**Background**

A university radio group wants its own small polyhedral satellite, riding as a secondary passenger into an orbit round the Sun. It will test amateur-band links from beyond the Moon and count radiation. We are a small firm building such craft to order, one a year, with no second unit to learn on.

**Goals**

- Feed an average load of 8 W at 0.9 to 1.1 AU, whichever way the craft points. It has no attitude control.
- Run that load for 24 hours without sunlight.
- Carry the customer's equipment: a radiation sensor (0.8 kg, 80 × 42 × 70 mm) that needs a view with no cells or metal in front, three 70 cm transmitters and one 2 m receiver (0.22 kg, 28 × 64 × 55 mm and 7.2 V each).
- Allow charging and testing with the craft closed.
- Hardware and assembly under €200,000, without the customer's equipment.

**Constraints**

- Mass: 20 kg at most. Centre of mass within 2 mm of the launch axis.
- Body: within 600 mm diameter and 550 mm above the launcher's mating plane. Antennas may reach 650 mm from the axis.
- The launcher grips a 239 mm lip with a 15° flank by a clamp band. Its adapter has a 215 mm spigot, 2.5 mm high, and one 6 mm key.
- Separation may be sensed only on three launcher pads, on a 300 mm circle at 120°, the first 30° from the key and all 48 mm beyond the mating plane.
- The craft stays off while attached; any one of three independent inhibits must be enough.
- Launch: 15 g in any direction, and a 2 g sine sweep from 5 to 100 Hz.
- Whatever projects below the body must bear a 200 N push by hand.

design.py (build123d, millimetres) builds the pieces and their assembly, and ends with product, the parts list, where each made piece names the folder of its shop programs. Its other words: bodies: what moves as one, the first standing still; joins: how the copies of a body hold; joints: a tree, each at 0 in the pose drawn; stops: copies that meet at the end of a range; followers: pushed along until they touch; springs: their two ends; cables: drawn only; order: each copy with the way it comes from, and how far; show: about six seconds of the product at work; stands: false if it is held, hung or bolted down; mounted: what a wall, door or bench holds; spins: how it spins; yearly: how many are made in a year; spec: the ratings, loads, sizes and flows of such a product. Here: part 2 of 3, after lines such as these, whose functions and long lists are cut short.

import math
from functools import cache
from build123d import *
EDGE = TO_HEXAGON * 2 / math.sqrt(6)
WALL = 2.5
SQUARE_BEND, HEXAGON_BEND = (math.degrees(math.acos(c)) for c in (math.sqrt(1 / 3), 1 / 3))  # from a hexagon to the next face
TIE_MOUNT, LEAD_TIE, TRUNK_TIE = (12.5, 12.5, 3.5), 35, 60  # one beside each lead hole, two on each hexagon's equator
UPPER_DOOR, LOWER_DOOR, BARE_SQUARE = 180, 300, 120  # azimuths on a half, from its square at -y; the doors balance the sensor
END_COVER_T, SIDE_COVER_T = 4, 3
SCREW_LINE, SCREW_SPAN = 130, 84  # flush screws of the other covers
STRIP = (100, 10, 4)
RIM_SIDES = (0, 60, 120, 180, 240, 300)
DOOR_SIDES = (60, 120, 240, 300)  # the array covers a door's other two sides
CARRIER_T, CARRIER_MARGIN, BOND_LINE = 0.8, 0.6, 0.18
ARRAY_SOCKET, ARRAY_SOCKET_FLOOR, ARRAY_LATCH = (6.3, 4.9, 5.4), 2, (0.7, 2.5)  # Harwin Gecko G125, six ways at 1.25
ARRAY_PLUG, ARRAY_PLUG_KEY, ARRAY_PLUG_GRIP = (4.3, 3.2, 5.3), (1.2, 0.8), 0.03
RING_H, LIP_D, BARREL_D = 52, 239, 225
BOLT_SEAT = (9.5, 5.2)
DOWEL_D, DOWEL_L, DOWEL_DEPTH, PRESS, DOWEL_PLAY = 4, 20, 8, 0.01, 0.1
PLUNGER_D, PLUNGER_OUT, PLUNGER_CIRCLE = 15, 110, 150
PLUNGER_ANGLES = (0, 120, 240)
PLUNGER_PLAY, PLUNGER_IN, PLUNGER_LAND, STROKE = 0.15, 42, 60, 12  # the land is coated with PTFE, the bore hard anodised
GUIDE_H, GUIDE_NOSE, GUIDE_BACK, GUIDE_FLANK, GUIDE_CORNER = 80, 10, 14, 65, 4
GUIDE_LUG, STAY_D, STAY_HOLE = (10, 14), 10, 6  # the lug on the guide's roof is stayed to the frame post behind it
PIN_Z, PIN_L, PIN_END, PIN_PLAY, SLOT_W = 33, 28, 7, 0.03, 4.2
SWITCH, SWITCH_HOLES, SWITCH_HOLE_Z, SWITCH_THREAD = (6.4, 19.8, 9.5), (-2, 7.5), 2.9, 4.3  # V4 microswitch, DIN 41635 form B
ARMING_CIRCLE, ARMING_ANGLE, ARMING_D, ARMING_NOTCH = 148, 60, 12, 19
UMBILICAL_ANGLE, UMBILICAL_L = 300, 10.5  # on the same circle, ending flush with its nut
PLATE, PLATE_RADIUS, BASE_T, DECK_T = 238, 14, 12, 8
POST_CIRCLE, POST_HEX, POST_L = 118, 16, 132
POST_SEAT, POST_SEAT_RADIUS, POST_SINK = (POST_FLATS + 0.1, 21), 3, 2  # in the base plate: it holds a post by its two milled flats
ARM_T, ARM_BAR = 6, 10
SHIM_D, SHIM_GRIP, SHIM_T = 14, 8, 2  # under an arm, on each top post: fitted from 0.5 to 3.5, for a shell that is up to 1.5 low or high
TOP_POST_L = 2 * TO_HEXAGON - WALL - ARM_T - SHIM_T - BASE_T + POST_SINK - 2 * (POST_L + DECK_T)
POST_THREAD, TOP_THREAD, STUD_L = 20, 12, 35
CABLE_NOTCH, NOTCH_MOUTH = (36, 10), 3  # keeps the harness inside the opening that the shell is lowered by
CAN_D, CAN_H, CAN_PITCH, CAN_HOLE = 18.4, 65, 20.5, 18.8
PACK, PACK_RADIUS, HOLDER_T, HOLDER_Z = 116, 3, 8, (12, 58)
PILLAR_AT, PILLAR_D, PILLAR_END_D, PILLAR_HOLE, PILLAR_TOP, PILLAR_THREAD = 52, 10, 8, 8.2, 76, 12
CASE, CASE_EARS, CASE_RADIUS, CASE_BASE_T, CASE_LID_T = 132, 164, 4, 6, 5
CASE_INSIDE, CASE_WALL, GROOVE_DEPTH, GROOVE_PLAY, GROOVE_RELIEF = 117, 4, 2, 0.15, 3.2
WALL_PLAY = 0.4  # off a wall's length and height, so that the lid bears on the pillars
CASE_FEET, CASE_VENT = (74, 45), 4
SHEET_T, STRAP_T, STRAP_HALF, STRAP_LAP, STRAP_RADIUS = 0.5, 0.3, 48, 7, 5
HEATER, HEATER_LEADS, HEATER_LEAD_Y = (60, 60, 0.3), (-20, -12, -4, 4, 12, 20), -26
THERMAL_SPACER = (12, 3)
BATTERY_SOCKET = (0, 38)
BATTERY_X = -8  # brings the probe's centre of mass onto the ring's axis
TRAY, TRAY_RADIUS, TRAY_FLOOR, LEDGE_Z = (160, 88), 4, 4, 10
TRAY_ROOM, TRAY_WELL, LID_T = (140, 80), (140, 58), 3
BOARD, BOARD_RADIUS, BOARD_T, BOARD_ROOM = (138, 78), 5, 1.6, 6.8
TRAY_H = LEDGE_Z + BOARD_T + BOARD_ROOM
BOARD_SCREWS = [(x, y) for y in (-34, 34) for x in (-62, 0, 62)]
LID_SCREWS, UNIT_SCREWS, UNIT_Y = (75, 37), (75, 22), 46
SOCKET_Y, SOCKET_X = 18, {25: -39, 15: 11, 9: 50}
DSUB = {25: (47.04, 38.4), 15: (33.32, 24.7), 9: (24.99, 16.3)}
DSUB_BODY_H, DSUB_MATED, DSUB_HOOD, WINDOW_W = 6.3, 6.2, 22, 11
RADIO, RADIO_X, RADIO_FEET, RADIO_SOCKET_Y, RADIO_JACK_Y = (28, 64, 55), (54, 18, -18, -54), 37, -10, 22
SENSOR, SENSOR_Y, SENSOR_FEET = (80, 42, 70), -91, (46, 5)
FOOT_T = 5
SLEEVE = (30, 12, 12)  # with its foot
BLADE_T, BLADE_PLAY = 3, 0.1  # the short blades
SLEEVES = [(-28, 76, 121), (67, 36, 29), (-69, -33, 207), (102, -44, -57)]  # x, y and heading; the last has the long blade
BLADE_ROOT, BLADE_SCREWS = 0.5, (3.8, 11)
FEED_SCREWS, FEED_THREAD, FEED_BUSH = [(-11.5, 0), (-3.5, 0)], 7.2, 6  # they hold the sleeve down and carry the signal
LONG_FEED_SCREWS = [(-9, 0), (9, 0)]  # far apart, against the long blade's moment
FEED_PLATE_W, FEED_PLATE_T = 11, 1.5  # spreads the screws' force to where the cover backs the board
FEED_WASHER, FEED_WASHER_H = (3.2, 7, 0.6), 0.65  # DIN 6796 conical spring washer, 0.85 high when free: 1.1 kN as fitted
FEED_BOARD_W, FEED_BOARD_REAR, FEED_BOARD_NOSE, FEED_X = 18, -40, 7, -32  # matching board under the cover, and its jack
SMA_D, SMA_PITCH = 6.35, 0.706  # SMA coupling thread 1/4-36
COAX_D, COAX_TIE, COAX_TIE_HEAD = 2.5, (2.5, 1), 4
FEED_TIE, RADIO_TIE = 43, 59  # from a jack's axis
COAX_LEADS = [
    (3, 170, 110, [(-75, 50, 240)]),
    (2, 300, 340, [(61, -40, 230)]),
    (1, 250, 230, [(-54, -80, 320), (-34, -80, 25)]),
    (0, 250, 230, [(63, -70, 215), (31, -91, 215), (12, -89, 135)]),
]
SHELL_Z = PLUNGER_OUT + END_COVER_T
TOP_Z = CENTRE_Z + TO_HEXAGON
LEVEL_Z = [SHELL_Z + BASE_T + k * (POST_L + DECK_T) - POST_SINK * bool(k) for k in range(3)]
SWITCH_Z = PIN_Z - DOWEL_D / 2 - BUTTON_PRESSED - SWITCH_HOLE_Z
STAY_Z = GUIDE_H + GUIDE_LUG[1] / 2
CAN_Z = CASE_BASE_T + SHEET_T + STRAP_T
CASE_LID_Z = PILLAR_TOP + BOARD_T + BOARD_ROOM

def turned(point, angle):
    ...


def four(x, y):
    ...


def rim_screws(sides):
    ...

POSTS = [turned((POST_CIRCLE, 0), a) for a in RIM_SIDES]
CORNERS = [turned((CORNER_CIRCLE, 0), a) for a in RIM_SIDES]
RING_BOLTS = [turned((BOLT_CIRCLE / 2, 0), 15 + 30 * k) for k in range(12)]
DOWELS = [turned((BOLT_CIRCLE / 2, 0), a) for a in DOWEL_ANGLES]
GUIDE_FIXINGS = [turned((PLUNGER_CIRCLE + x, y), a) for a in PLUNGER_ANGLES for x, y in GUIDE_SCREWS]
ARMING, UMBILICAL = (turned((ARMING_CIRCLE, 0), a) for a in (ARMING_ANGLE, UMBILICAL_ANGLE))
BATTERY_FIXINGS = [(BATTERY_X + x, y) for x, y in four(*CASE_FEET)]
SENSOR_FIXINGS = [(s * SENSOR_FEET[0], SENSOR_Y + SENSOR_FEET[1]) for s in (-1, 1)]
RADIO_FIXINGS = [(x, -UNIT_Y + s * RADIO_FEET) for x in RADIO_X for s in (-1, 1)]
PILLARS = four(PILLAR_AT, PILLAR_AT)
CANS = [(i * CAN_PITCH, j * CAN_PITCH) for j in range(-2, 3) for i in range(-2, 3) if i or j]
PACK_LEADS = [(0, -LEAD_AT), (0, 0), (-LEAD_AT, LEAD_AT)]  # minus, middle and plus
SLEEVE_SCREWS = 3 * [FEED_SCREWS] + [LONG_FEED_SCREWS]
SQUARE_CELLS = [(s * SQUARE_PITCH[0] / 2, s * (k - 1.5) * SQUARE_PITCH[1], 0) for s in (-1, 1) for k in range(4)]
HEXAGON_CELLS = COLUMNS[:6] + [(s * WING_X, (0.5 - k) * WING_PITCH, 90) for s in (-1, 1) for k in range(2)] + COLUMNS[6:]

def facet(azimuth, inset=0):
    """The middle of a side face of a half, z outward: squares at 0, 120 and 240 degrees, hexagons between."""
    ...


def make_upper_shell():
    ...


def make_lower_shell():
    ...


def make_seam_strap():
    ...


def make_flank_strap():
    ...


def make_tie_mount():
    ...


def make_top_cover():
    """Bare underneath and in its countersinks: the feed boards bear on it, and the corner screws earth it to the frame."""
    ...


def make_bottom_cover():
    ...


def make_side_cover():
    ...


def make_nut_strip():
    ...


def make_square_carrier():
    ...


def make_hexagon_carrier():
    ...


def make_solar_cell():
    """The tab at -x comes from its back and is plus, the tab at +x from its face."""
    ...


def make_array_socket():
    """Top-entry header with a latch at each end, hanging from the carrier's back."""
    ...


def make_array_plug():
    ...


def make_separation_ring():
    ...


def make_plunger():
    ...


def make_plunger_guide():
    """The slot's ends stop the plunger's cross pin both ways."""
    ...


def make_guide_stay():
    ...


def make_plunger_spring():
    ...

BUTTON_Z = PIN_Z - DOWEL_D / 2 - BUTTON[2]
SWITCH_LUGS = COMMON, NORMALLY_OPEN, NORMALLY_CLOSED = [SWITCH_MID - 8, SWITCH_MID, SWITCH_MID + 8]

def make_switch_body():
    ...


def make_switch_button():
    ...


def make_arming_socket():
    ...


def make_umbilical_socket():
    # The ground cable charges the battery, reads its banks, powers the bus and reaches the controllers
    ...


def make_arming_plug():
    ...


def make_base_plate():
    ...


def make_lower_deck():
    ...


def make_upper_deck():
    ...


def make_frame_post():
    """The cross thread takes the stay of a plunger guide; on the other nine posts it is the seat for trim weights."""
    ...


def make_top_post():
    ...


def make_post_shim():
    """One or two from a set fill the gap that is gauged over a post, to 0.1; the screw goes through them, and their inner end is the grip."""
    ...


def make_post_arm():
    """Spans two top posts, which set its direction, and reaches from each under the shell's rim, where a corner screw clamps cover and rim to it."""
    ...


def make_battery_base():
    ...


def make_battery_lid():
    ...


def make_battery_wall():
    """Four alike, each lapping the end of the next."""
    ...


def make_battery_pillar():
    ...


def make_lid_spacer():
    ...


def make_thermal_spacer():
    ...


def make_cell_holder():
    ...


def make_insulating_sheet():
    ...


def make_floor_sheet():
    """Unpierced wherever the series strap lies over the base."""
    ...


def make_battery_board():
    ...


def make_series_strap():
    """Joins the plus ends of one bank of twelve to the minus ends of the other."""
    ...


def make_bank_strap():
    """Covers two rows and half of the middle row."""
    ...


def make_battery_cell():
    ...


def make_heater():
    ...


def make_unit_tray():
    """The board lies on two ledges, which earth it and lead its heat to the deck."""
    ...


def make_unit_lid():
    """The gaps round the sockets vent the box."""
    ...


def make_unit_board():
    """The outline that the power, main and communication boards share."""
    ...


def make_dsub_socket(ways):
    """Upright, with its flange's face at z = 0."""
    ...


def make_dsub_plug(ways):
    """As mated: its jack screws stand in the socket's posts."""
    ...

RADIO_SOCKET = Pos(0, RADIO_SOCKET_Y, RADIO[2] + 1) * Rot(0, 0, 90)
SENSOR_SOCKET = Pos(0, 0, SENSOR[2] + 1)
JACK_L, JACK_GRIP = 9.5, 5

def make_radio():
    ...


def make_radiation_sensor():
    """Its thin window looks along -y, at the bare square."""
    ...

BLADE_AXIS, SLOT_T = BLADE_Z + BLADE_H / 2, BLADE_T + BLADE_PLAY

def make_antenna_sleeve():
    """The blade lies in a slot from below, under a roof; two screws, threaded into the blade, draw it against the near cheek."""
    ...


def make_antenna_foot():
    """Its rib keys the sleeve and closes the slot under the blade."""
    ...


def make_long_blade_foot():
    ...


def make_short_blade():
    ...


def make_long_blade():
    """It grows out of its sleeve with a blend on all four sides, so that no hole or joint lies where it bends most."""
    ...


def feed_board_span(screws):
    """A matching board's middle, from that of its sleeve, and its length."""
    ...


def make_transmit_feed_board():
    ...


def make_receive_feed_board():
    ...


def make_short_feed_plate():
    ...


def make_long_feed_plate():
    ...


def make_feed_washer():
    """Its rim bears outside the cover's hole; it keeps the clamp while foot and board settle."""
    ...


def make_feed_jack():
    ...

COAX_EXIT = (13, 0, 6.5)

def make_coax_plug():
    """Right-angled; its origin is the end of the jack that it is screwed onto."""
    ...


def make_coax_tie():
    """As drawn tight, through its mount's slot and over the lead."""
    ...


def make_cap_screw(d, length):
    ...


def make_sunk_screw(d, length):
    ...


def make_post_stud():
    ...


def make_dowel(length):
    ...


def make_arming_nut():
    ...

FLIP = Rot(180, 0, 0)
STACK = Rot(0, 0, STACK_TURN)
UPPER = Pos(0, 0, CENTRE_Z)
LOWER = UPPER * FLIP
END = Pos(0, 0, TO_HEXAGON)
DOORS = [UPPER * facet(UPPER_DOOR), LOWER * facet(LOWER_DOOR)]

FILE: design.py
RIMS = [(LOWER * END, RIM_SIDES, END_COVER_T), *((door, DOOR_SIDES, SIDE_COVER_T) for door in DOORS)]
SQUARES = [UPPER * facet(a, -BOND_LINE) for a in (0, 120, 240)] + [LOWER * facet(a, -BOND_LINE) * Rot(0, 0, 180) for a in (0, 120, 240) if a != BARE_SQUARE]
HEXAGONS = [half * facet(a, -BOND_LINE - SIDE_COVER_T * (a == door)) * Rot(0, 0, turn) for half, door, turn in ((UPPER, UPPER_DOOR, 0), (LOWER, LOWER_DOOR, 180)) for a in (60, 180, 300)]
ARRAYS = [(place, SQUARE_CELLS) for place in SQUARES] + [(place, HEXAGON_CELLS) for place in HEXAGONS]
CARTRIDGES = [STACK * Rot(0, 0, a) * Pos(PLUNGER_CIRCLE, 0, SHELL_Z) for a in PLUNGER_ANGLES]
SWITCH_X = -GUIDE_BACK - SWITCH[0] / 2
ARMED = STACK * Pos(*ARMING, SHELL_Z)
GROUND_PORT = STACK * Rot(0, 0, UMBILICAL_ANGLE) * Pos(ARMING_CIRCLE, 0, SHELL_Z)
LEVELS = [STACK * Pos(0, 0, LEVEL_Z[0]), STACK * Pos(0, 0, LEVEL_Z[1]), Pos(0, 0, LEVEL_Z[2])]  # the communication unit faces the upper door
ARMS = [Rot(0, 0, a) * Pos(0, 0, TOP_Z - WALL - ARM_T) for a in (30, 150, 270)]
SHIMS = [LEVELS[2] * Rot(0, 0, a) * Pos(POST_CIRCLE, 0, TOP_POST_L) for a in RIM_SIDES]
BATTERY = LEVELS[0] * Pos(BATTERY_X, 0, THERMAL_SPACER[1])
SENSOR_AT = LEVELS[0] * Pos(0, SENSOR_Y)
UNITS = POWER, MAIN, COMMS = [LEVELS[1] * Pos(0, UNIT_Y), LEVELS[1] * Rot(0, 0, 180) * Pos(0, UNIT_Y), LEVELS[2] * Pos(0, UNIT_Y)]
RADIOS = [LEVELS[2] * Pos(x, -UNIT_Y) for x in RADIO_X]
ANTENNAS = [Pos(x, y, TOP_Z + END_COVER_T) * Rot(0, 0, a) for x, y, a in SLEEVES]
BLADE_AT = Pos(BLADE_ROOT, BLADE_T / 2, BLADE_AXIS) * Rot(90, 0, 0)
FEEDS = [antenna * Pos(0, 0, -END_COVER_T) * FLIP for antenna in ANTENNAS]
FEED_SEATS = [feed * Pos(x, y, BOARD_T + FEED_PLATE_T) for feed, screws in zip(FEEDS, SLEEVE_SCREWS) for x, y in screws]
RADIO_JACKS = [RADIOS[radio] * Pos(0, RADIO_JACK_Y, RADIO[2] + JACK_L) * Rot(0, 0, heading) for radio, _, heading, _ in COAX_LEADS]
FEED_JACKS = [Pos((feed * Pos(FEED_X, 0, BOARD_T + JACK_L)).position) * Rot(0, 0, heading) * FLIP for feed, (_, heading, _, _) in zip(FEEDS, COAX_LEADS)]
BATTERY_PORT = BATTERY * Pos(*BATTERY_SOCKET, PILLAR_TOP + BOARD_T + DSUB_BODY_H)


def inside(half, azimuth):
    """The middle of a side face's inside: z inward, y toward the seam."""
    return half * facet(azimuth, WALL) * FLIP


def lap_place(azimuth, side, bend):
    to_edge = EDGE / 2 * (math.sqrt(3) if azimuth % 120 else 1)
    return inside(UPPER, azimuth) * Rot(0, 0, side) * Pos(0, to_edge - WALL * math.tan(math.radians(bend / 2)))


SEAM_STRAPS = [lap_place(a, 0, SQUARE_BEND) for a in RIM_SIDES]
FLANK_STRAPS = [lap_place(a, side, HEXAGON_BEND) for a, side in ((60, -60), (60, 60), (300, -60))]  # the doors' nut strips lie along the other three
FIXED_FACES = [(UPPER, 0), (UPPER, 120), (UPPER, 240), (LOWER, 0), (LOWER, 240), (UPPER, 60), (UPPER, 300), (LOWER, 60), (LOWER, 180)]
LEAD_TIES = [inside(half, a) * Pos(0, LEAD_TIE) * Rot(0, 0, 90) for half, a in FIXED_FACES]
# The trunk runs round the equator, from the upper door's side to the lower door's; x points along it
TRUNK_FACES = [(LOWER, 60), (UPPER, 60), (LOWER, 180), (UPPER, 300)]
TRUNK_TIES = [inside(half, a) * Pos(0, EDGE * math.sqrt(3) / 4) * Rot(0, 0, 180 * (half is UPPER)) * Pos(x, 0) for half, a in TRUNK_FACES for x in (-TRUNK_TIE, TRUNK_TIE)]


def under_cover(x, y, heading):
    """On the top cover's underside: z down, x along a lead."""
    return Pos(x, y, TOP_Z) * Rot(0, 0, heading) * FLIP


def coax_tie(jack, reach, heading):
    spot = (jack * Pos(reach, 0)).position
    return under_cover(spot.X, spot.Y, heading)


FEED_TIES = [coax_tie(jack, FEED_TIE, heading) for jack, (_, heading, _, _) in zip(FEED_JACKS, COAX_LEADS)]
RADIO_TIES = [coax_tie(jack, RADIO_TIE, heading + 180) for jack, (_, _, heading, _) in zip(RADIO_JACKS, COAX_LEADS)]
COAX_TIES = FEED_TIES + RADIO_TIES


def port(unit, ways):
    return unit * Pos(SOCKET_X[ways], SOCKET_Y, LEDGE_Z + BOARD_T + DSUB_BODY_H)


def at(place, points, z=0, turn=Pos()):
    return [place * Pos(x, y, z) * turn for x, y in points]


def each(places, piece):
    return [place * piece for place in places]


def post_places(level):
    return [level * Rot(0, 0, a) * Pos(POST_CIRCLE, 0) * Rot(0, 0, 90) for a in RIM_SIDES]


def can_place(x, y):
    """The bank under the strap at +y stands plus end up, the other plus end down."""
    return BATTERY * (Pos(x, y, CAN_Z) if (y, x) > (0, 0) else Pos(x, y, CAN_Z + CAN_H) * FLIP)


if __name__ == "__main__":
    assembly = Compound(children=[
        UPPER * make_upper_shell(),  # Upper shell-1
        LOWER * make_lower_shell(),  # Lower shell-1
        *each(SEAM_STRAPS, make_seam_strap()),  # Seam strap
        *each(FLANK_STRAPS, make_flank_strap()),  # Flank strap
        *each(LEAD_TIES + TRUNK_TIES + COAX_TIES, make_tie_mount()),  # Tie mount
        Pos(0, 0, TOP_Z) * make_top_cover(),  # Top cover-1
        STACK * Pos(0, 0, PLUNGER_OUT) * make_bottom_cover(),  # Bottom cover-1
        *each(DOORS, make_side_cover()),  # Side cover
        *each([rim * Rot(0, 0, a) * Pos(0, SCREW_LINE, -WALL - STRIP[2]) for rim, sides, _ in RIMS for a in sides], make_nut_strip()),  # Nut strip
        *each([p for rim, sides, t in RIMS for p in at(rim, rim_screws(sides), t)], make_sunk_screw(3, 10)),  # Cover screw
        *each(SQUARES, make_square_carrier()),  # Square carrier
        *each(HEXAGONS, make_hexagon_carrier()),  # Hexagon carrier
        *each([place * Pos(x, y, CARRIER_T) * Rot(0, 0, a) for place, cells in ARRAYS for x, y, a in cells], make_solar_cell()),  # Solar cell
        *each(SQUARES + HEXAGONS, make_array_socket()),  # Array socket
        *each([place * Pos(0, 0, -ARRAY_SOCKET_FLOOR) for place in SQUARES + HEXAGONS], make_array_plug()),  # Array plug
        STACK * Pos(0, 0, PLUNGER_OUT - RING_H) * make_separation_ring(),  # Separation ring-1
        *each(at(STACK, DOWELS, PLUNGER_OUT - DOWEL_DEPTH), make_dowel(DOWEL_L)),  # Ring dowel
        *each(at(LEVELS[0], RING_BOLTS, -BOLT_SEAT[1]), make_cap_screw(5, 20)),  # Ring bolt
        *each(CARTRIDGES, make_plunger_guide()),  # Plunger guide
        *each([c * Pos(0, 0, -SHELL_Z) for c in CARTRIDGES], make_plunger()),  # Plunger
        *each([c * Pos(PIN_END, 0, PIN_Z) * Rot(0, -90, 0) for c in CARTRIDGES], make_dowel(PIN_L)),  # Cross pin
        *each([c * Pos(0, 0, PLUNGER_IN) for c in CARTRIDGES], make_plunger_spring()),  # Plunger spring
        *each([c * Pos(SWITCH_X, 0, SWITCH_Z) for c in CARTRIDGES], make_switch_body()),  # Separation switch
        *each([c * Pos(SWITCH_X, 0, BUTTON_Z) for c in CARTRIDGES], make_switch_button()),  # Switch button
        *each([c * Pos(-GUIDE_BACK - SWITCH[0], y, SWITCH_Z + SWITCH_HOLE_Z) * Rot(0, -90, 0) for c in CARTRIDGES for y in SWITCH_HOLES], make_cap_screw(2, 10)),  # Switch screw
        *each(at(STACK, GUIDE_FIXINGS, PLUNGER_OUT, FLIP), make_sunk_screw(3, 10)),  # Guide screw
        *each([c * Pos(-GUIDE_BACK, 0, STAY_Z) * Rot(0, -90, 0) for c in CARTRIDGES], make_guide_stay()),  # Guide stay
        *each([c * Pos(GUIDE_LUG[0] - GUIDE_BACK, 0, STAY_Z) * Rot(0, 90, 0) for c in CARTRIDGES], make_cap_screw(5, 30)),  # Stay screw
        ARMED * Rot(0, 0, ARMING_ANGLE) * make_arming_socket(),  # Arming socket-1
        ARMED * Pos(0, 0, -END_COVER_T) * FLIP * make_arming_nut(),  # Arming nut-1
        ARMED * Pos(0, 0, -12) * make_arming_plug(),  # Arming plug-1
        GROUND_PORT * make_umbilical_socket(),  # Umbilical socket-1
        GROUND_PORT * Pos(0, 0, -END_COVER_T) * FLIP * make_arming_nut(),  # Umbilical nut-1
        LEVELS[0] * Pos(0, 0, -BASE_T) * make_base_plate(),  # Base plate-1
        LEVELS[1] * Pos(0, 0, -DECK_T) * make_lower_deck(),  # Lower deck-1
        LEVELS[2] * Pos(0, 0, -DECK_T) * make_upper_deck(),  # Upper deck-1
        *each(post_places(LEVELS[0] * Pos(0, 0, -POST_SINK)) + post_places(LEVELS[1]), make_frame_post()),  # Frame post
        *each(post_places(LEVELS[2]), make_top_post()),  # Top post
        *each(at(LEVELS[0], POSTS, -BASE_T, FLIP), make_sunk_screw(8, 25)),  # Post screw
        *each([p for level in LEVELS[1:] for p in at(level, POSTS, (STUD_L - DECK_T) / 2)], make_post_stud()),  # Post stud
        *each(SHIMS, make_post_shim()),  # Post shim
        *each(ARMS, make_post_arm()),  # Post arm
        *each(at(STACK, POSTS, TOP_Z - WALL), make_sunk_screw(4, 16)),  # Arm screw
        *each(at(STACK, CORNERS, TOP_Z + END_COVER_T), make_sunk_screw(4, 12)),  # Top screw
        *each(at(LEVELS[0], BATTERY_FIXINGS), make_thermal_spacer()),  # Thermal spacer
        BATTERY * make_battery_base(),  # Battery base-1
        BATTERY * Pos(0, 0, CASE_LID_Z) * make_battery_lid(),  # Battery lid-1
        *each([BATTERY * Rot(0, 0, 90 * k) * Pos(CASE_WALL / 2, -CASE_INSIDE / 2, (CASE_BASE_T + CASE_LID_Z - WALL_PLAY) / 2) * Rot(90, 0, 0) for k in range(4)], make_battery_wall()),  # Battery wall
        *each(at(BATTERY, PILLARS, CASE_BASE_T), make_battery_pillar()),  # Battery pillar
        *each(at(BATTERY, PILLARS, PILLAR_TOP + BOARD_T), make_lid_spacer()),  # Lid spacer
        *each([BATTERY * Pos(0, 0, z) for z in HOLDER_Z], make_cell_holder()),  # Cell holder
        *each([can_place(x, y) for x, y in CANS], make_battery_cell()),  # Battery cell
        BATTERY * Pos(0, 0, CAN_Z - STRAP_T) * make_series_strap(),  # Series strap-1
        *each([BATTERY * Pos(0, 0, CAN_Z + CAN_H) * Rot(0, 0, a) for a in (0, 180)], make_bank_strap()),  # Bank strap
        BATTERY * Pos(0, 0, CASE_BASE_T) * make_floor_sheet(),  # Floor sheet-1
        BATTERY * Pos(0, 0, CAN_Z + CAN_H + STRAP_T) * make_insulating_sheet(),  # Insulating sheet-1
        BATTERY * Pos(0, 0, CAN_Z + CAN_H + STRAP_T + SHEET_T) * make_heater(),  # Battery heater-1
        BATTERY * Pos(0, 0, PILLAR_TOP) * make_battery_board(),  # Battery board-1
        *each(at(BATTERY, PILLARS, 0, FLIP), make_sunk_screw(4, 16)),  # Pillar screw
        *each(at(BATTERY, PILLARS, CASE_LID_Z + CASE_LID_T), make_sunk_screw(4, 20)),  # Battery lid screw
        *each(at(BATTERY, four(*CASE_FEET), CASE_BASE_T), make_cap_screw(5, 20)),  # Battery bolt
        *each(UNITS, make_unit_tray()),  # Unit tray
        *each([u * Pos(0, 0, TRAY_H) for u in UNITS], make_unit_lid()),  # Unit lid
        POWER * Pos(0, 0, LEDGE_Z) * make_unit_board(),  # Power board-1
        MAIN * Pos(0, 0, LEDGE_Z) * make_unit_board(),  # Main board-1
        COMMS * Pos(0, 0, LEDGE_Z) * make_unit_board(),  # Communication board-1
        *each([p for u in UNITS for p in at(u, BOARD_SCREWS, LEDGE_Z + BOARD_T)], make_cap_screw(3, 6)),  # Board screw
        *each([p for u in UNITS for p in at(u, four(*LID_SCREWS), TRAY_H + LID_T)], make_sunk_screw(3, 10)),  # Lid screw
        *each([p for u in UNITS for p in at(u, four(*UNIT_SCREWS), TRAY_H + LID_T)], make_cap_screw(4, 30)),  # Unit screw
        *each([port(u, 25) for u in UNITS], make_dsub_socket(25)),  # Socket 25
        *each([port(u, 15) for u in UNITS] + [BATTERY_PORT], make_dsub_socket(15)),  # Socket 15
        *each([port(u, 9) for u in UNITS], make_dsub_socket(9)),  # Socket 9
        *each([port(u, 25) for u in UNITS], make_dsub_plug(25)),  # Plug 25
        *each([port(u, 15) for u in UNITS] + [BATTERY_PORT, SENSOR_AT * SENSOR_SOCKET], make_dsub_plug(15)),  # Plug 15
        *each([port(u, 9) for u in UNITS] + [r * RADIO_SOCKET for r in RADIOS], make_dsub_plug(9)),  # Plug 9
        *each(RADIOS[1:], make_radio()),  # Transmitter
        RADIOS[0] * make_radio(),  # Receiver-1
        SENSOR_AT * make_radiation_sensor(),  # Radiation sensor-1
        *each(at(LEVELS[0], SENSOR_FIXINGS, FOOT_T) + at(LEVELS[2], RADIO_FIXINGS, FOOT_T), make_cap_screw(4, 12)),  # Foot screw
        *each(ANTENNAS[:3], make_antenna_foot()),  # Antenna foot
        *each(ANTENNAS[:3], make_antenna_sleeve()),  # Antenna sleeve
        *each([a * BLADE_AT for a in ANTENNAS[:3]], make_short_blade()),  # Short blade
        *each([a * Pos(x, -SLEEVE[1] / 2, BLADE_AXIS) * Rot(90, 0, 0) for a in ANTENNAS[:3] for x in BLADE_SCREWS], make_sunk_screw(3, 8)),  # Blade screw
        ANTENNAS[3] * make_long_blade_foot(),  # Long blade foot-1
        ANTENNAS[3] * make_long_blade(),  # Long blade-1
        *each([feed * Pos(feed_board_span(FEED_SCREWS)[0], 0) for feed in FEEDS[:3]], make_transmit_feed_board()),  # Transmit feed board
        FEEDS[3] * Pos(feed_board_span(LONG_FEED_SCREWS)[0], 0) * make_receive_feed_board(),  # Receive feed board-1
        *each([feed * Pos(FEED_X, 0, BOARD_T) for feed in FEEDS], make_feed_jack()),  # Feed jack
        *each([feed * Pos(0, 0, BOARD_T) for feed in FEEDS[:3]], make_short_feed_plate()),  # Short feed plate
        FEEDS[3] * Pos(0, 0, BOARD_T) * make_long_feed_plate(),  # Long feed plate-1
        *each(FEED_SEATS, make_feed_washer()),  # Feed washer
        *each([seat * Pos(0, 0, FEED_WASHER_H) for seat in FEED_SEATS], make_cap_screw(3, 16)),  # Feed screw
        *each(RADIO_JACKS + FEED_JACKS, make_coax_plug()),  # Coax plug
        *each(COAX_TIES, make_coax_tie()),  # Coax tie
    ])


# ---------------------------------------------------------------- the product


def point(place, x=0, y=0, z=0):
    return [round(v, 3) for v in (place * Pos(x, y, z)).position]


def way(place, x=0, y=0, z=0):
    return [round(v, 6) for v in (place * Pos(x, y, z)).position - place.position]


def copies(name, first, count=1):
    return [f"{name}-{first + k}" for k in range(count)]


def made(folder, material, finish):
    return {"folder": folder, "material": material, "finish": finish}


def thread(male, d, pitch, start, end):
    return {"male": male, "d": d, "pitch": pitch, "from": start, "to": end}


def jack_threads(ways, male, place=Pos()):
    return [thread(male, 3, 0.5, point(place, x, 0, DSUB_MATED), point(place, x, 0, DSUB_MATED - (4 if male else 5))) for x in (-DSUB[ways][0] / 2, DSUB[ways][0] / 2)]


def radio(name):
    jack = thread(True, SMA_D, SMA_PITCH, [0, RADIO_JACK_Y, RADIO[2] + JACK_L], [0, RADIO_JACK_Y, RADIO[2] + 2])
    return {"bought": name, "material": "aluminium", "finish": "aluminium", "grams": 220, "threads": [jack, *jack_threads(9, False, RADIO_SOCKET)]}


CARBON = "#58585b plastic"
ALLOY = "aluminium 6061-T6"
MICROSWITCH = "V4 subminiature microswitch, changeover, long-overtravel plunger, 2.5 N, 5 A 30 V DC"
pieces = {
    "Upper shell": made("upper_shell", "PPSU", CARBON),
    "Lower shell": made("lower_shell", "PPSU", CARBON),
    "Top cover": made("top_cover", ALLOY, "#58585b paint"),
    "Bottom cover": made("bottom_cover", "phenolic laminate", CARBON),
    "Side cover": made("side_cover", "phenolic laminate", CARBON),
    "Nut strip": made("nut_strip", "stainless steel 304", "stainless steel"),
    "Square carrier": made("square_carrier", "FR4", "black plastic"),
    "Hexagon carrier": made("hexagon_carrier", "FR4", "black plastic"),
    "Separation ring": made("separation_ring", "aluminium 7075-T6", "#b0ac10 anodised aluminium"),
    "Plunger": made("plunger", "stainless steel 303", "#a0a0a0 steel"),
    "Plunger guide": made("plunger_guide", ALLOY, "dark grey anodised aluminium"),
    "Guide stay": made("guide_stay", ALLOY, "aluminium"),
    "Plunger spring": made("plunger_spring", "stainless spring steel 301", "stainless steel"),
    "Base plate": made("base_plate", ALLOY, "aluminium"),
    "Lower deck": made("lower_deck", ALLOY, "aluminium"),
    "Upper deck": made("upper_deck", ALLOY, "aluminium"),
    "Frame post": made("frame_post", ALLOY, "aluminium"),
    "Top post": made("top_post", ALLOY, "aluminium"),
    "Post shim": made("post_shim", ALLOY, "aluminium"),
    "Post arm": made("post_arm", ALLOY, "aluminium"),
    "Thermal spacer": made("thermal_spacer", "phenolic laminate", "brown plastic"),
    "Battery base": made("battery_base", ALLOY, "aluminium"),
    "Battery lid": made("battery_lid", ALLOY, "aluminium"),
    "Battery wall": made("battery_wall", ALLOY, "aluminium"),
    "Battery pillar": made("battery_pillar", ALLOY, "aluminium"),
    "Lid spacer": made("lid_spacer", ALLOY, "aluminium"),
    "Cell holder": made("cell_holder", "phenolic laminate", "brown plastic"),
    "Series strap": made("series_strap", "stainless steel 304", "stainless steel"),
    "Bank strap": made("bank_strap", "stainless steel 304", "stainless steel"),
    "Insulating sheet": made("insulating_sheet", "PET", "#c8821e plastic"),
    "Floor sheet": made("floor_sheet", "PET", "#c8821e plastic"),
    "Battery board": made("battery_board", "FR4", "green plastic"),
    "Unit tray": made("unit_tray", ALLOY, "aluminium"),
    "Unit lid": made("unit_lid", ALLOY, "aluminium"),
    "Power board": made("power_board", "FR4", "green plastic"),
    "Main board": made("main_board", "FR4", "green plastic"),
    "Communication board": made("communication_board", "FR4", "green plastic"),
    "Antenna sleeve": made("antenna_sleeve", ALLOY, "#7d7d7d aluminium"),

    "Short blade": made("short_blade", "aluminium 7075-T6", "#606060 anodised aluminium"),
    "Long blade": made("long_blade", "aluminium 7075-T6", "#606060 anodised aluminium"),
    "Antenna foot": made("antenna_foot", "PPSU", "#7d7d7d plastic"),
    "Long blade foot": made("long_blade_foot", "PPSU", "#7d7d7d plastic"),
    "Short feed plate": made("short_feed_plate", "brass C260", "nickel"),
    "Long feed plate": made("long_feed_plate", "brass C260", "nickel"),
    "Transmit feed board": made("transmit_feed_board", "FR4", "green plastic"),
    "Receive feed board": made("receive_feed_board", "FR4", "green plastic"),
    "Seam strap": made("seam_strap", "PPSU", CARBON),
    "Flank strap": made("flank_strap", "PPSU", CARBON),
    "Tie mount": {"bought": "cable tie mount 12.5 x 12.5 of PEEK, for bonding", "material": "PPSU", "finish": "white plastic", "grams": 0.5},
    "Coax tie": {"bought": "cable tie 2.5 x 100 of ETFE, -80 to 170 C", "material": "PTFE", "finish": "white plastic", "grams": 0.1},
    "Feed washer": {"bought": "conical spring washer 3.2 x 7 x 0.6 to DIN 6796, captive on its screw", "material": "stainless spring steel 301", "finish": "stainless steel", "grams": 0.15},
    "Solar cell": {"bought": "triple-junction solar cell 70 x 39 with cover glass, bypass diode and two welded tabs, 2.35 V 0.44 A", "finish": "#0a0ab4 plastic", "grams": 3.6},
    "Array socket": {"bought": "Harwin Gecko G125 6-way surface-mount header with latches, 2 A, -65 to 150 C", "material": "PPS-GF40", "finish": "black plastic", "grams": 0.3},
    "Array plug": {"bought": "Harwin Gecko G125 6-way keyed cable plug, 2 A, -65 to 150 C", "material": "PPS-GF40", "finish": "black plastic", "grams": 0.2},
    "Separation switch": {"bought": MICROSWITCH, "finish": "black plastic", "grams": 1.5},
    "Switch button": {"bought": MICROSWITCH, "finish": "red plastic", "grams": 0.1},
    "Arming socket": {"bought": "M12 bulkhead socket, keyed, 2 poles 12 A", "finish": "nickel", "grams": 14, "threads": [thread(True, ARMING_D, 1, [0, 0, -2], [0, 0, -20])]},
    "Arming plug": {"bought": "M12 bridging plug, keyed, 12 A", "finish": "green plastic", "grams": 10, "threads": [thread(False, ARMING_D, 1, [0, 0, 0], [0, 0, -8])]},
    "Umbilical socket": {"bought": "M8 panel socket, keyed, 8 poles 1.5 A, M12 fixing thread", "finish": "nickel", "grams": 10, "threads": [thread(True, ARMING_D, 1, [0, 0, -2], [0, 0, -UMBILICAL_L])]},
    "Battery cell": {"bought": "lithium-ion cell in a steel can, size 18650, 3.6 V 3100 mAh", "material": "steel DC01", "finish": "green plastic", "grams": 47},
    "Battery heater": {"bought": "polyimide film heater 7.2 V 2 x 2 W with three 10k thermistors, thermostat and thermal fuse", "finish": "#c8821e plastic", "grams": 3},
    "Transmitter": radio("70 cm band transmitter module 7.2 V 3 W, 0.1 to 0.8 W out"),  # beacon, telemetry and relay
    "Receiver": radio("2 m band receiver module 7.2 V 0.3 W"),
    "Radiation sensor": {"bought": "CMOS pixel radiation detector 5 V 1 W", "material": "aluminium", "finish": "gold", "grams": 800, "threads": jack_threads(15, False, SENSOR_SOCKET)},
    "Feed jack": {"bought": "SMA jack 50 ohm, upright, surface mount", "material": "brass", "finish": "gold", "grams": 2, "threads": [thread(True, SMA_D, SMA_PITCH, [0, 0, JACK_L], [0, 0, 3])]},
    "Coax plug": {"bought": "SMA right-angle crimp plug 50 ohm", "material": "brass", "finish": "gold", "grams": 5, "threads": [thread(False, SMA_D, SMA_PITCH, [0, 0, -JACK_GRIP], [0, 0, 0])]},
    **{f"Socket {n}": {"bought": f"D-sub {n}-way upright board socket with jack posts, 5 A", "finish": "nickel", "grams": 4 + n // 3, "threads": jack_threads(n, False)} for n in DSUB},
    **{f"Plug {n}": {"bought": f"D-sub {n}-way plug with jack screws and two-way backshell, 5 A", "finish": "nickel", "grams": 15 + n, "threads": jack_threads(n, True)} for n in DSUB},
    **{name: {"bought": size, "finish": "blackened steel"} for name, size in (("Cover screw", "ISO10642 M3x10"), ("Top screw", "ISO10642 M4x12"))},
    **{name: {"bought": size, "finish": "stainless steel"} for name, size in (
        ("Ring dowel", f"ISO2338 4x{DOWEL_L}"), ("Cross pin", f"ISO2338 4x{PIN_L}"), ("Ring bolt", "ISO4762 M5x20"), ("Switch screw", "ISO4762 M2x10"),
        ("Guide screw", "ISO10642 M3x10"), ("Stay screw", "ISO4762 M5x30"), ("Arming nut", "ISO4035 M12x1"), ("Post screw", "ISO10642 M8x25"), ("Post stud", f"ROD M8x{STUD_L}"),
        ("Arm screw", "ISO10642 M4x16"), ("Pillar screw", "ISO10642 M4x16"), ("Battery lid screw", "ISO10642 M4x20"), ("Battery bolt", "ISO4762 M5x20"), ("Board screw", "ISO4762 M3x6"),
        ("Lid screw", "ISO10642 M3x10"), ("Unit screw", "ISO4762 M4x30"), ("Foot screw", "ISO4762 M4x12"), ("Umbilical nut", "ISO4035 M12x1"),
        ("Blade screw", "ISO10642 M3x8"), ("Feed screw", "ISO4762 M3x16"))},
}

CARRIERS = copies("Square carrier", 1, len(SQUARES)) + copies("Hexagon carrier", 1, len(HEXAGONS))
ARRAY_CELLS = [copies("Solar cell", 1 + sum(len(cells) for _, cells in ARRAYS[:k]), len(ARRAYS[k][1])) for k in range(len(ARRAYS))]
SKINS = ["Upper shell-1"] * 3 + ["Lower shell-1"] * 2 + ["Upper shell-1", "Side cover-1", "Upper shell-1", "Lower shell-1", "Lower shell-1", "Side cover-2"]
DOOR_ARRAYS = [k for k, skin in enumerate(SKINS, 1) if skin.startswith("Side cover")]
STRIPS = [(shell, rim * Rot(0, 0, a)) for shell, (rim, sides, _) in zip(["Lower shell-1", "Upper shell-1", "Lower shell-1"], RIMS) for a in sides]
BOARDS = ["Power board-1", "Main board-1", "Communication board-1"]
FIXED_ARRAYS = [k for k in range(1, len(ARRAYS) + 1) if k not in DOOR_ARRAYS]
LAP_STRAPS = copies("Seam strap", 1, len(SEAM_STRAPS)) + copies("Flank strap", 1, len(FLANK_STRAPS))
TIE_SKINS = ["Upper shell-1" if half is UPPER else "Lower shell-1" for half, _ in FIXED_FACES + [face for face in TRUNK_FACES for _ in range(2)]]
FEED_BOARDS = copies("Transmit feed board", 1, 3) + ["Receive feed board-1"]
FEED_PLATES = copies("Short feed plate", 1, 3) + ["Long feed plate-1"]
AERIALS = ["@antenna 1", "@antenna 2", "@antenna 3", "Long blade-1"]
COVER_MOUNTS = copies("Tie mount", len(TIE_SKINS) + 1, len(COAX_TIES))
CAN_COPIES = copies("Battery cell", 1, len(CANS))
THREE = (1, 2, 3)

# Every screw, stud and nut goes in with locking compound, which is not listed
joins = [
    ["Upper shell-1", "Lower shell-1", "weld"],
    *([strap, shell, "weld"] for strap in LAP_STRAPS for shell in ("Lower shell-1", "Upper shell-1")),  # ultrasonic spots, through the openings
    *([f"Tie mount-{k}", shell, "glue"] for k, shell in enumerate(TIE_SKINS, 1)),  # epoxy
    *([mount, "Top cover-1", "glue"] for mount in COVER_MOUNTS),  # epoxy
    *([f"Coax tie-{k}", mount, "tie"] for k, mount in enumerate(COVER_MOUNTS, 1)),
    *([f"Nut strip-{k}", shell, "glue"] for k, (shell, _) in enumerate(STRIPS, 1)),  # epoxy, cured with the cover screwed on
    *([board, skin, "glue"] for board, skin in zip(CARRIERS, SKINS)),  # silicone
    *([cell, board, "solder"] for board, cells in zip(CARRIERS, ARRAY_CELLS) for cell in cells),  # by their two tabs; each lies in silicone on the solder mask
    *([f"Array socket-{k}", board, "solder"] for k, board in enumerate(CARRIERS, 1)),
    *([f"Array plug-{k}", f"Array socket-{k}", "press"] for k in range(1, len(ARRAYS) + 1)),
    *([dowel, "Separation ring-1", "press"] for dowel in copies("Ring dowel", 1, 2)),
    *([f"Cross pin-{k}", f"Plunger-{k}", "glue"] for k in THREE),  # a slip fit with retaining compound, captive between the guide's bore and the post
    *([can, holder, "glue"] for can in CAN_COPIES for holder in copies("Cell holder", 1, 2)),  # silicone
    *([can, "Series strap-1", "weld"] for can in CAN_COPIES),  # spot welds
    *([can, "Bank strap-1" if (y, x) > (0, 0) else "Bank strap-2", "weld"] for can, (x, y) in zip(CAN_COPIES, CANS)),  # spot welds
    *([name, "Battery base-1", "glue"] for name in ["Floor sheet-1", *copies("Battery wall", 1, 4)]),  # silicone
    *(["Insulating sheet-1", name, "glue"] for name in ("Bank strap-1", "Bank strap-2", "Battery heater-1")),
    ["Socket 15-4", "Battery board-1", "solder"],
    *([f"Feed jack-{k}", board, "solder"] for k, board in enumerate(FEED_BOARDS, 1)),
    *([f"Socket {n}-{k}", board, "solder"] for k, board in enumerate(BOARDS, 1) for n in DSUB),
]


def put(names, side=(0, 0, 1), travel=150):
    return {"put": [names] if isinstance(names, str) else names, "from": list(side), "travel": travel}


BELOW = (0, 0, -1)


def array_group(k):
    place = ARRAYS[k - 1][0]
    return {"group": f"array {k}", "steps": [
        {"put": [CARRIERS[k - 1]]}, put(f"Array socket-{k}", way(place, z=-1), 20), put(ARRAY_CELLS[k - 1], way(place, z=1), 20)]}


def door_steps(k, array):
    """A door carries its array; it is plugged in while it hangs on the lead's loop, and closed last. It is brought up level, under the blades."""
    out = way(DOORS[k - 1], z=1)
    return [
        {"group": f"door {k}", "steps": [{"put": [f"Side cover-{k}"]}, put(f"@array {array}", out, 20), put(f"Array plug-{array}", way(DOORS[k - 1], z=-1), 20)]},
        {"put": [f"@door {k}"], "path": [way(DOORS[k - 1], z=12), [150 * out[0], 150 * out[1], 0]]}, put(copies("Cover screw", 5 + 8 * k, 8), out)]


def into_shell(name, place, inward):
    """While the shell is still empty, every face is in sight and reach through its four openings."""
    lifted = place * Pos(0, 0, inward)
    return {"put": [name], "path": [way(place, z=inward), [round(v, 3) for v in UPPER.position - lifted.position], [0, 0, 300]]}


def through_lower_door(name, socket, lift):
    """A plug comes in between two posts, and is pushed down onto its socket."""
    aside = (STACK.inverse() * socket).position.X
    return {"put": [name], "path": [[0, 0, lift], way(STACK, x=-aside), way(STACK, y=400)]}


def through_upper_door(name, jack):
    """A lead's plug hangs from the top cover; it is reached between two top posts, and set down on its radio's jack."""
    return {"put": [name], "path": [[0, 0, JACK_GRIP + 2], [round(-jack.position.X, 3), 2 * RADIO_JACK_Y, 0], [0, 400, 0]]}


def antenna_group(k):
    return {"group": f"antenna {k}", "steps": [
        {"put": [f"Antenna sleeve-{k}"]}, put(f"Short blade-{k}", BELOW, 20), put(copies("Blade screw", 2 * k - 1, 2), way(ANTENNAS[k - 1], y=-1), 20)]}


def feed_group(k):
    return {"group": f"feed {k}", "steps": [{"put": [FEED_BOARDS[k - 1]]}, put(f"Feed jack-{k}", BELOW, 20)]}


def feed_steps(k):
    """Each screw is turned until its washer is nearly flat, 0.6 N m."""
    parts = (f"@feed {k}", FEED_PLATES[k - 1], copies("Feed washer", 2 * k - 1, 2), copies("Feed screw", 2 * k - 1, 2))
    return [put(AERIALS[k - 1], travel=30), *(put(names, BELOW, 30) for names in parts)]


def cartridge_group(k):
    inboard = way(CARTRIDGES[k - 1], x=-1)
    return {"group": f"cartridge {k}", "steps": [
        {"put": [f"Plunger guide-{k}"]}, put(f"Plunger spring-{k}", BELOW, 90), put(f"Plunger-{k}", BELOW, 60), put(f"Cross pin-{k}", inboard, 30),
        put([f"Separation switch-{k}", f"Switch button-{k}"], BELOW, 50), put(copies("Switch screw", 2 * k - 1, 2), inboard, 20)]}


def unit_group(k):
    return [
        {"group": f"board {k}", "steps": [{"put": [BOARDS[k - 1]]}, put([f"Socket {n}-{k}" for n in DSUB], travel=20)]},
        {"group": f"unit {k}", "steps": [
            {"put": [f"Unit tray-{k}"]}, put(f"@board {k}", travel=30), put(copies("Board screw", 6 * k - 5, 6), travel=30), put(f"Unit lid-{k}", travel=30), put(copies("Lid screw", 4 * k - 3, 4), travel=30)]},
    ]


order = [
    *(array_group(k) for k in range(1, len(ARRAYS) + 1)),
    {"group": "shell", "steps": [
        {"put": ["Lower shell-1"]}, put(LAP_STRAPS, travel=200), put("Upper shell-1", travel=280),
        *({"put": [f"Nut strip-{k}"], "path": [way(place, z=-8), way(place, y=-SCREW_LINE), way(place, z=150)]} for k, (_, place) in enumerate(STRIPS, 1)),
        *(into_shell(f"Tie mount-{k}", place, 15) for k, place in enumerate(LEAD_TIES + TRUNK_TIES, 1)),
        *(step for k in FIXED_ARRAYS for step in (put(f"@array {k}", way(ARRAYS[k - 1][0], z=1)), into_shell(f"Array plug-{k}", ARRAYS[k - 1][0], -15)))]},
    *(cartridge_group(k) for k in THREE),
    *(step for k in THREE for step in unit_group(k)),
    {"group": "protection", "steps": [{"put": ["Battery board-1"]}, put("Socket 15-4", travel=20)]},
    {"group": "battery", "steps": [
        {"put": ["Cell holder-1"]}, put(copies("Battery pillar", 1, 4), travel=30), put("Cell holder-2", travel=30), put(CAN_COPIES, travel=80),
        put("Series strap-1", BELOW, 20), put(copies("Bank strap", 1, 2), travel=20), put("Insulating sheet-1", travel=20), put("Battery heater-1", travel=20),
        put("Floor sheet-1", BELOW, 20), put("Battery base-1", BELOW, 20), put(copies("Pillar screw", 1, 4), BELOW, 30), put("@protection", travel=20),
        *(put(wall, travel=100) for wall in copies("Battery wall", 1, 4)),
        put(copies("Lid spacer", 1, 4), travel=30), put("Battery lid-1", travel=30), put(copies("Battery lid screw", 1, 4), travel=30)]},
    {"group": "floor", "steps": [
        {"put": ["Bottom cover-1"]}, put(["Arming socket-1", "Umbilical socket-1"], travel=30), put(["Arming nut-1", "Umbilical nut-1"], BELOW, 30)]},
    {"group": "base", "steps": [{"put": ["Base plate-1"]}, put(copies("Frame post", 1, 6), travel=20), put(copies("Post screw", 1, 6), BELOW, 40)]},
    *(antenna_group(k) for k in THREE), *(feed_group(k) for k in range(1, len(ANTENNAS) + 1)),
    # The coaxial leads are plugged to the feeds and tied to the cover on the bench
    {"group": "top", "steps": [
        {"put": ["Top cover-1"]}, put(COVER_MOUNTS, BELOW, 20), put(copies("Antenna foot", 1, 3) + ["Long blade foot-1"], travel=30),
        *(step for k in range(1, len(ANTENNAS) + 1) for step in feed_steps(k)),
        put(copies("Coax plug", 5, 4), BELOW, 30), {"put": copies("Coax tie", 1, len(COAX_TIES)), "in_place": "tied"}]},
    {"put": ["Separation ring-1"]}, put(copies("Ring dowel", 1, 2), travel=30), put("@floor"),
    put("@base"), put(copies("Ring bolt", 1, 12)),
    *(put(f"@cartridge {k}", travel=260) for k in THREE), put(copies("Guide screw", 1, 6), BELOW, 130),
    put(copies("Guide stay", 1, 3), travel=80), *(put(f"Stay screw-{k}", way(c, x=1), 60) for k, c in zip(THREE, CARTRIDGES)),
    put(copies("Thermal spacer", 1, 4)), put("@battery"), put(copies("Battery bolt", 1, 4)),
    put("Radiation sensor-1"), put(copies("Foot screw", 1, 2)), put("Plug 15-5"),
    put(copies("Post stud", 1, 6)), put("Lower deck-1"), put(copies("Frame post", 7, 6)),
    put("@unit 1"), put("@unit 2"), put(copies("Unit screw", 1, 8)), put(["Plug 25-2"] + copies("Plug 15", 1, 2) + copies("Plug 9", 1, 2)),
    put(copies("Post stud", 7, 6)), put("Upper deck-1"), put(copies("Top post", 1, 6)),
    put("@unit 3"), put(copies("Transmitter", 1, 3) + ["Receiver-1"]), put(copies("Unit screw", 9, 4) + copies("Foot screw", 3, 8)),
    put(["Plug 25-3", "Plug 15-3"] + copies("Plug 9", 3, 5)),
    put("@shell", travel=430), put(copies("Cover screw", 1, 12), BELOW, 130),
    # Each arm goes in with room to spare, and is held up against the rim; the gap over each post is gauged and shimmed, so that no screw strains the shell
    *({"put": [f"Post arm-{k}"], "path": [[0, 0, -SHIM_T / 2], way(arm, x=-42), [0, 0, 40]]} for k, arm in enumerate(ARMS, 1)),
    *({"put": [f"Post shim-{k}"], "path": [way(shim, x=-40), [0, 0, 40]]} for k, shim in enumerate(SHIMS, 1)), put(copies("Arm screw", 1, 6), travel=40),
    put("@top", travel=60), put(copies("Top screw", 1, 6), travel=40),
    *(through_upper_door(f"Coax plug-{k}", jack) for k, jack in enumerate(RADIO_JACKS, 1)), *door_steps(1, DOOR_ARRAYS[0]),
    # The shell's harness, and last of all the battery, are plugged in through the lower door
    through_lower_door("Plug 25-1", port(POWER, 25), 32), through_lower_door("Plug 15-4", BATTERY_PORT, 8),
    *door_steps(2, DOOR_ARRAYS[1]), put("Arming plug-1", BELOW, 120),
]


def stop(place, x, y, z, heading):
    return ["probe", point(place, x, y, z), way(place, *Vector(heading).normalized())]


def cable(d, colour, *stops):
    return {"d": d, "finish": f"{colour} plastic", "through": list(stops)}


HOOD_TOP = DSUB_MATED + DSUB_HOOD
RISE, FALL, OUT, IN = (0, 0, 1), (0, 0, -1), (1, 0, 0), (-1, 0, 0)
LACED = PLATE / 2 - CABLE_NOTCH[1] / 2
HARNESS_Z, BEND, LEAD_D, LEAD_BEND = [z + 90 for z in LEVEL_Z], 22, 2.2, 11
FAR_SQUARE, NEAR_SQUARE = 4, 3  # the arrays under the upper door and over the lower: one lead runs the trunk's whole length, the other joins its end


def arch(socket, other, leaving, x=0, y=0):
    """Two stops that take a cable from the top of a plug to the harness's height toward another stop, or back."""
    top = (socket * Pos(x, y, HOOD_TOP)).position
    z = min(h for h in HARNESS_Z if h > top.Z + 15) if top.Z < HARNESS_Z[2] - 15 else top.Z + 15
    toward = Vector(other[0] - top.X, other[1] - top.Y).normalized()
    crest = Vector(top.X, top.Y, z) + toward * BEND
    return [stop(Pos(), *top, RISE), stop(Pos(), *crest, toward)] if leaving else [stop(Pos(), *crest, -toward), stop(Pos(), *top, FALL)]


def into(socket, stops, x=0, y=0):
    """A last stop that lies too near the plug for a bend is passed over."""
    stops = stops[:-1] if math.dist(stops[-1][1][:2], point(socket, x, y)[:2]) < 2 * BEND else stops
    return stops + arch(socket, stops[-1][1], False, x, y)


def out_of(socket, stops, x=0, y=0):
    return arch(socket, stops[0][1], True, x, y) + stops


def riser(azimuth, offset, low, high):
    """Out between two posts at the height low, up past the edge of a deck, and in again at the height high."""
    side = STACK * Rot(0, 0, azimuth)
    return [stop(side, LACED - BEND, offset, low, OUT), stop(side, LACED, offset, low + BEND, RISE), stop(side, LACED, offset, high - BEND, RISE), stop(side, LACED - BEND, offset, high, IN)]


def array_lead(k):
    """A fixed array's lead is tied beside its plug and along the trunk; a door's lead has a loop to open it by. All end in one plug, behind the lower door."""
    place, z = ARRAYS[k - 1][0], HARNESS_Z[1]
    if k in DOOR_ARRAYS:
        door, side = DOORS[DOOR_ARRAYS.index(k)], Rot(0, 0, math.degrees(math.atan2(place.position.Y, place.position.X)))
        turns = [(25, 0, -25, OUT), (90, -20, -25, (0, -1, 0)), (25, -40, -25, IN)]
        run = [*(stop(door, *turn) for turn in turns), stop(side, LACED + BEND, 0, z, IN), stop(side, LACED - BEND, 0, z, IN)]
    else:
        n = FIXED_ARRAYS.index(k)
        tie, across, above = LEAD_TIES[n], LEAD_D * (n % 3 - 1), TIE_MOUNT[2] + LEAD_D * (n // 3 + 0.5)
        nearest = min(range(1, len(TRUNK_TIES), 2), key=lambda j: (TRUNK_TIES[j - 1].position + TRUNK_TIES[j].position - 2 * tie.position).length)
        first = {FAR_SQUARE: 0, NEAR_SQUARE: len(TRUNK_TIES)}.get(k, nearest)
        run = [stop(tie, LEAD_BEND - LEAD_TIE, 0, ARRAY_PLUG[2] + LEAD_BEND, OUT), stop(tie, 0, 0, TIE_MOUNT[2] + LEAD_D / 2, OUT)]
        run += [stop(t, 0, across * (-1) ** (j // 2), above, OUT) for j, t in enumerate(TRUNK_TIES) if j >= first]
        run += [stop(STACK, across - 30, LACED + BEND, z + above - TIE_MOUNT[2], (0, -1, 0))]
    return cable(LEAD_D, "red", *into(port(POWER, 25), [stop(place, 0, 0, -ARRAY_SOCKET_FLOOR - ARRAY_PLUG[2], FALL), *run], 5 * (k % 6) - 12.5, 5 * (k // 6) - 2.5))


def lug(k, y, side, leaving):
    """A lug of a separation switch, with the wire running off to one side along the base plate's edge."""
    return stop(CARTRIDGES[k], SWITCH_X, y + side * 0.25, SWITCH_Z - 2, turned((1 if leaving else -1, 0), 120 * side))


def from_battery(x):
    """From the battery's plug over the edge of its case, and down to the base plate."""
    return [stop(BATTERY_PORT, x, 7.5, HOOD_TOP - 10, (0, 1, 0)), stop(LEVELS[0], BATTERY_X + x, 90, 70, FALL)]


def from_umbilical(x, y):
    return [stop(GROUND_PORT, x, y, 10, RISE)]


def from_arming(side):
    return [stop(ARMED * Rot(0, 0, ARMING_ANGLE), 0, 2.5 * side, 14, RISE), stop(STACK * Rot(0, 0, ARMING_ANGLE), 131, 9 * side, LEVEL_Z[0] + 20, turned((1, 0), 120 * side))]


def along_base(*azimuths):
    return [stop(STACK * Rot(0, 0, a), 131 if a % 60 == 0 else PLATE / 2 - 2, 0, LEVEL_Z[0] + 8, (0, 1, 0)) for a in azimuths]


def up_from_base(azimuth, offset):
    side = STACK * Rot(0, 0, azimuth)
    return [stop(side, LACED, offset, LEVEL_Z[0] + 35, RISE), *riser(azimuth, offset, 0, HARNESS_Z[1])[2:]]


def reverse(stops):
    return [[body, spot, [-v for v in heading]] for body, spot, heading in stops[::-1]]


def coax(k):
    """From the feed's plug up to its tie, along the cover to the second tie, and down to the radio's plug."""
    lying, half = TIE_MOUNT[2] + COAX_D / 2, TIE_MOUNT[0] / 2
    first, second = ([stop(tie, x, 0, lying, OUT) for x in (-half, half)] for tie in (FEED_TIES[k], RADIO_TIES[k]))
    turn = [stop(under_cover(*spot), 0, 0, lying, OUT) for spot in COAX_LEADS[k][3]]
    return cable(COAX_D, "#b5794a", stop(FEED_JACKS[k], *COAX_EXIT, OUT), *first, *turn, *second, stop(RADIO_JACKS[k], *COAX_EXIT, IN))


def pack_lead(x, y, low):
    return cable(1.8, "black", stop(BATTERY, x, y, low, RISE), stop(BATTERY, x, y, PILLAR_TOP, RISE))


# Rails
#   arrays    17 strings of 8 cells, 18.8 V (28 V open and cold) and 0.44 A each, 1.0 to 2.4 A together: array leads (2 x AWG 26) to power unit J1
#   sun       a step-down converter, 8.2 V and 3 A, feeds the bus from the arrays through an ideal diode, whatever the battery's temperature or charge: 13 W or more
#   charge    two chargers, each 1.5 A and then 8.1 V, take what is left while the arrays stand at 16.8 V or more; each stops outside 0 to 40 C by its own thermistor, or on command
#   battery   2 x 12 lithium-ion cells, 7.2 V, fused at 7 A, to power unit J2 (AWG 20): plus through the arming plug, minus through switch 2; a second ideal diode lets it make up what the sun lacks
#   bus       7.2 V on the battery and 8.2 V in the sun, 1.1 A on average and 2.5 A at most: out of J2, through switches 3 and 1, into J3 (AWG 20)
#   branches  current limiters that fold back on a short and recover: power logic 0.15 A, main unit 0.5 A, communication logic 0.15 A, each heater 0.5 A; each unit makes its own 5 V
#   radios    a 4 A fuse for their cable, then a limiter each in the communication unit: receiver 0.15 A, transmitters 0.7 A
# Inhibits
#   arming plug and switch 2 part the battery from everything; switch 2 also holds converter and chargers off, and switches 3 and 1 part the bus from battery and arrays
# Loads and inputs
#   heaters and thermistors  two switched limiters, an analogue input and the chargers of the power unit, in the battery cable; the backup heater runs on its thermostat unless it is commanded off
#   radiation sensor         switched 5 V and an 8-bit port of the main unit, J1
#   radios                   a switched supply, a keying and a data line each from the communication unit, J1; the receiver is always on; coaxial leads to the feed boards
#   data link                RS-485 between J2 of the main and communication units
#   latch-up                 the power unit cycles the supplies of the other two units, and a timer cycles its own; 10k in each data line from a live part and a 1k bleeder let a rail fall under 0.5 V
#   umbilical                charging, minus and both banks' voltages from the battery's plug; a ground supply into power unit J3; the data link from main unit J2
cables = [
    *(array_lead(k) for k in range(1, len(ARRAYS) + 1)),
    cable(4, "white", *into(port(POWER, 15), [stop(BATTERY_PORT, 0, 7.5, HOOD_TOP - 10, (0, 1, 0)), *riser(90, 8, LEVEL_Z[0] + 105, HARNESS_Z[1])], -5)),
    cable(1.8, "orange", *from_battery(6), *reverse([*from_arming(1), *along_base(80)])),
    cable(1.8, "orange", *into(port(POWER, 15), [*from_arming(-1), *up_from_base(30, 8)], 6, -4)),
    cable(1.8, "black", *from_battery(-6), *along_base(100), lug(1, NORMALLY_OPEN, -1, False)),
    cable(1.8, "black", *into(port(POWER, 15), [lug(1, COMMON, -1, True), *up_from_base(90, -8)], 6, 4)),
    cable(1.2, "blue", *into(port(POWER, 15), [lug(1, NORMALLY_CLOSED, 1, True), *up_from_base(150, -8)], -9, 4)),
    cable(1.8, "orange", *out_of(port(POWER, 15), reverse(up_from_base(150, 8)), -9, -4), *along_base(180, 210), lug(2, COMMON, -1, False)),
    cable(1.8, "orange", lug(2, NORMALLY_OPEN, 1, True), *along_base(270, 300, 330), lug(0, COMMON, -1, False)),
    cable(1.8, "orange", *into(port(POWER, 9), [lug(0, NORMALLY_OPEN, 1, True), *up_from_base(30, -8)], 3, -4)),
    cable(3.2, "green", *from_umbilical(2, 0), stop(STACK * Rot(0, 0, -30), LACED, -12, LEVEL_Z[0] + 80, RISE), stop(LEVELS[0], 60, -30, 105, (-1, 1, 0)), stop(BATTERY_PORT, 0, -7.5, HOOD_TOP - 10, (0, 1, 0))),
    cable(2.2, "green", *into(port(POWER, 9), [*from_umbilical(-2, 2), *up_from_base(-30, 0)], -3, -4)),
    cable(2.2, "green", *into(port(MAIN, 15), [*from_umbilical(-2, -2), *up_from_base(-30, -6)], -6)),
    cable(4, "red", *into(port(MAIN, 9), arch(port(POWER, 9), point(port(MAIN, 9)), True, -3, 2))),
    cable(4, "red", *into(port(COMMS, 9), out_of(port(POWER, 9), riser(-30, 12, HARNESS_Z[1], HARNESS_Z[2]), 3, 2))),
    cable(4, "white", *into(port(COMMS, 15), out_of(port(MAIN, 15), riser(90, 0, HARNESS_Z[1] + 18, HARNESS_Z[2]), 3))),
    cable(4, "white", *into(port(MAIN, 25), [stop(SENSOR_AT * SENSOR_SOCKET, 0, -7.5, HOOD_TOP - 10, (0, -1, 0)), *riser(270, 0, LEVEL_Z[0] + 83, HARNESS_Z[1])[1:3]], 0)),
    *(cable(3.2, "white", *into(radio * RADIO_SOCKET, arch(port(COMMS, 25), point(radio * RADIO_SOCKET), True, 12 - 8 * k))) for k, radio in enumerate(RADIOS)),
    *(coax(k) for k in range(len(COAX_LEADS))),
    *(pack_lead(x, y, CAN_Z + (CAN_H + STRAP_T) * bool(x or y)) for x, y in PACK_LEADS),
    *(pack_lead(x, HEATER_LEAD_Y, CAN_Z + CAN_H + STRAP_T + SHEET_T + HEATER[2]) for x in HEATER_LEADS),
]
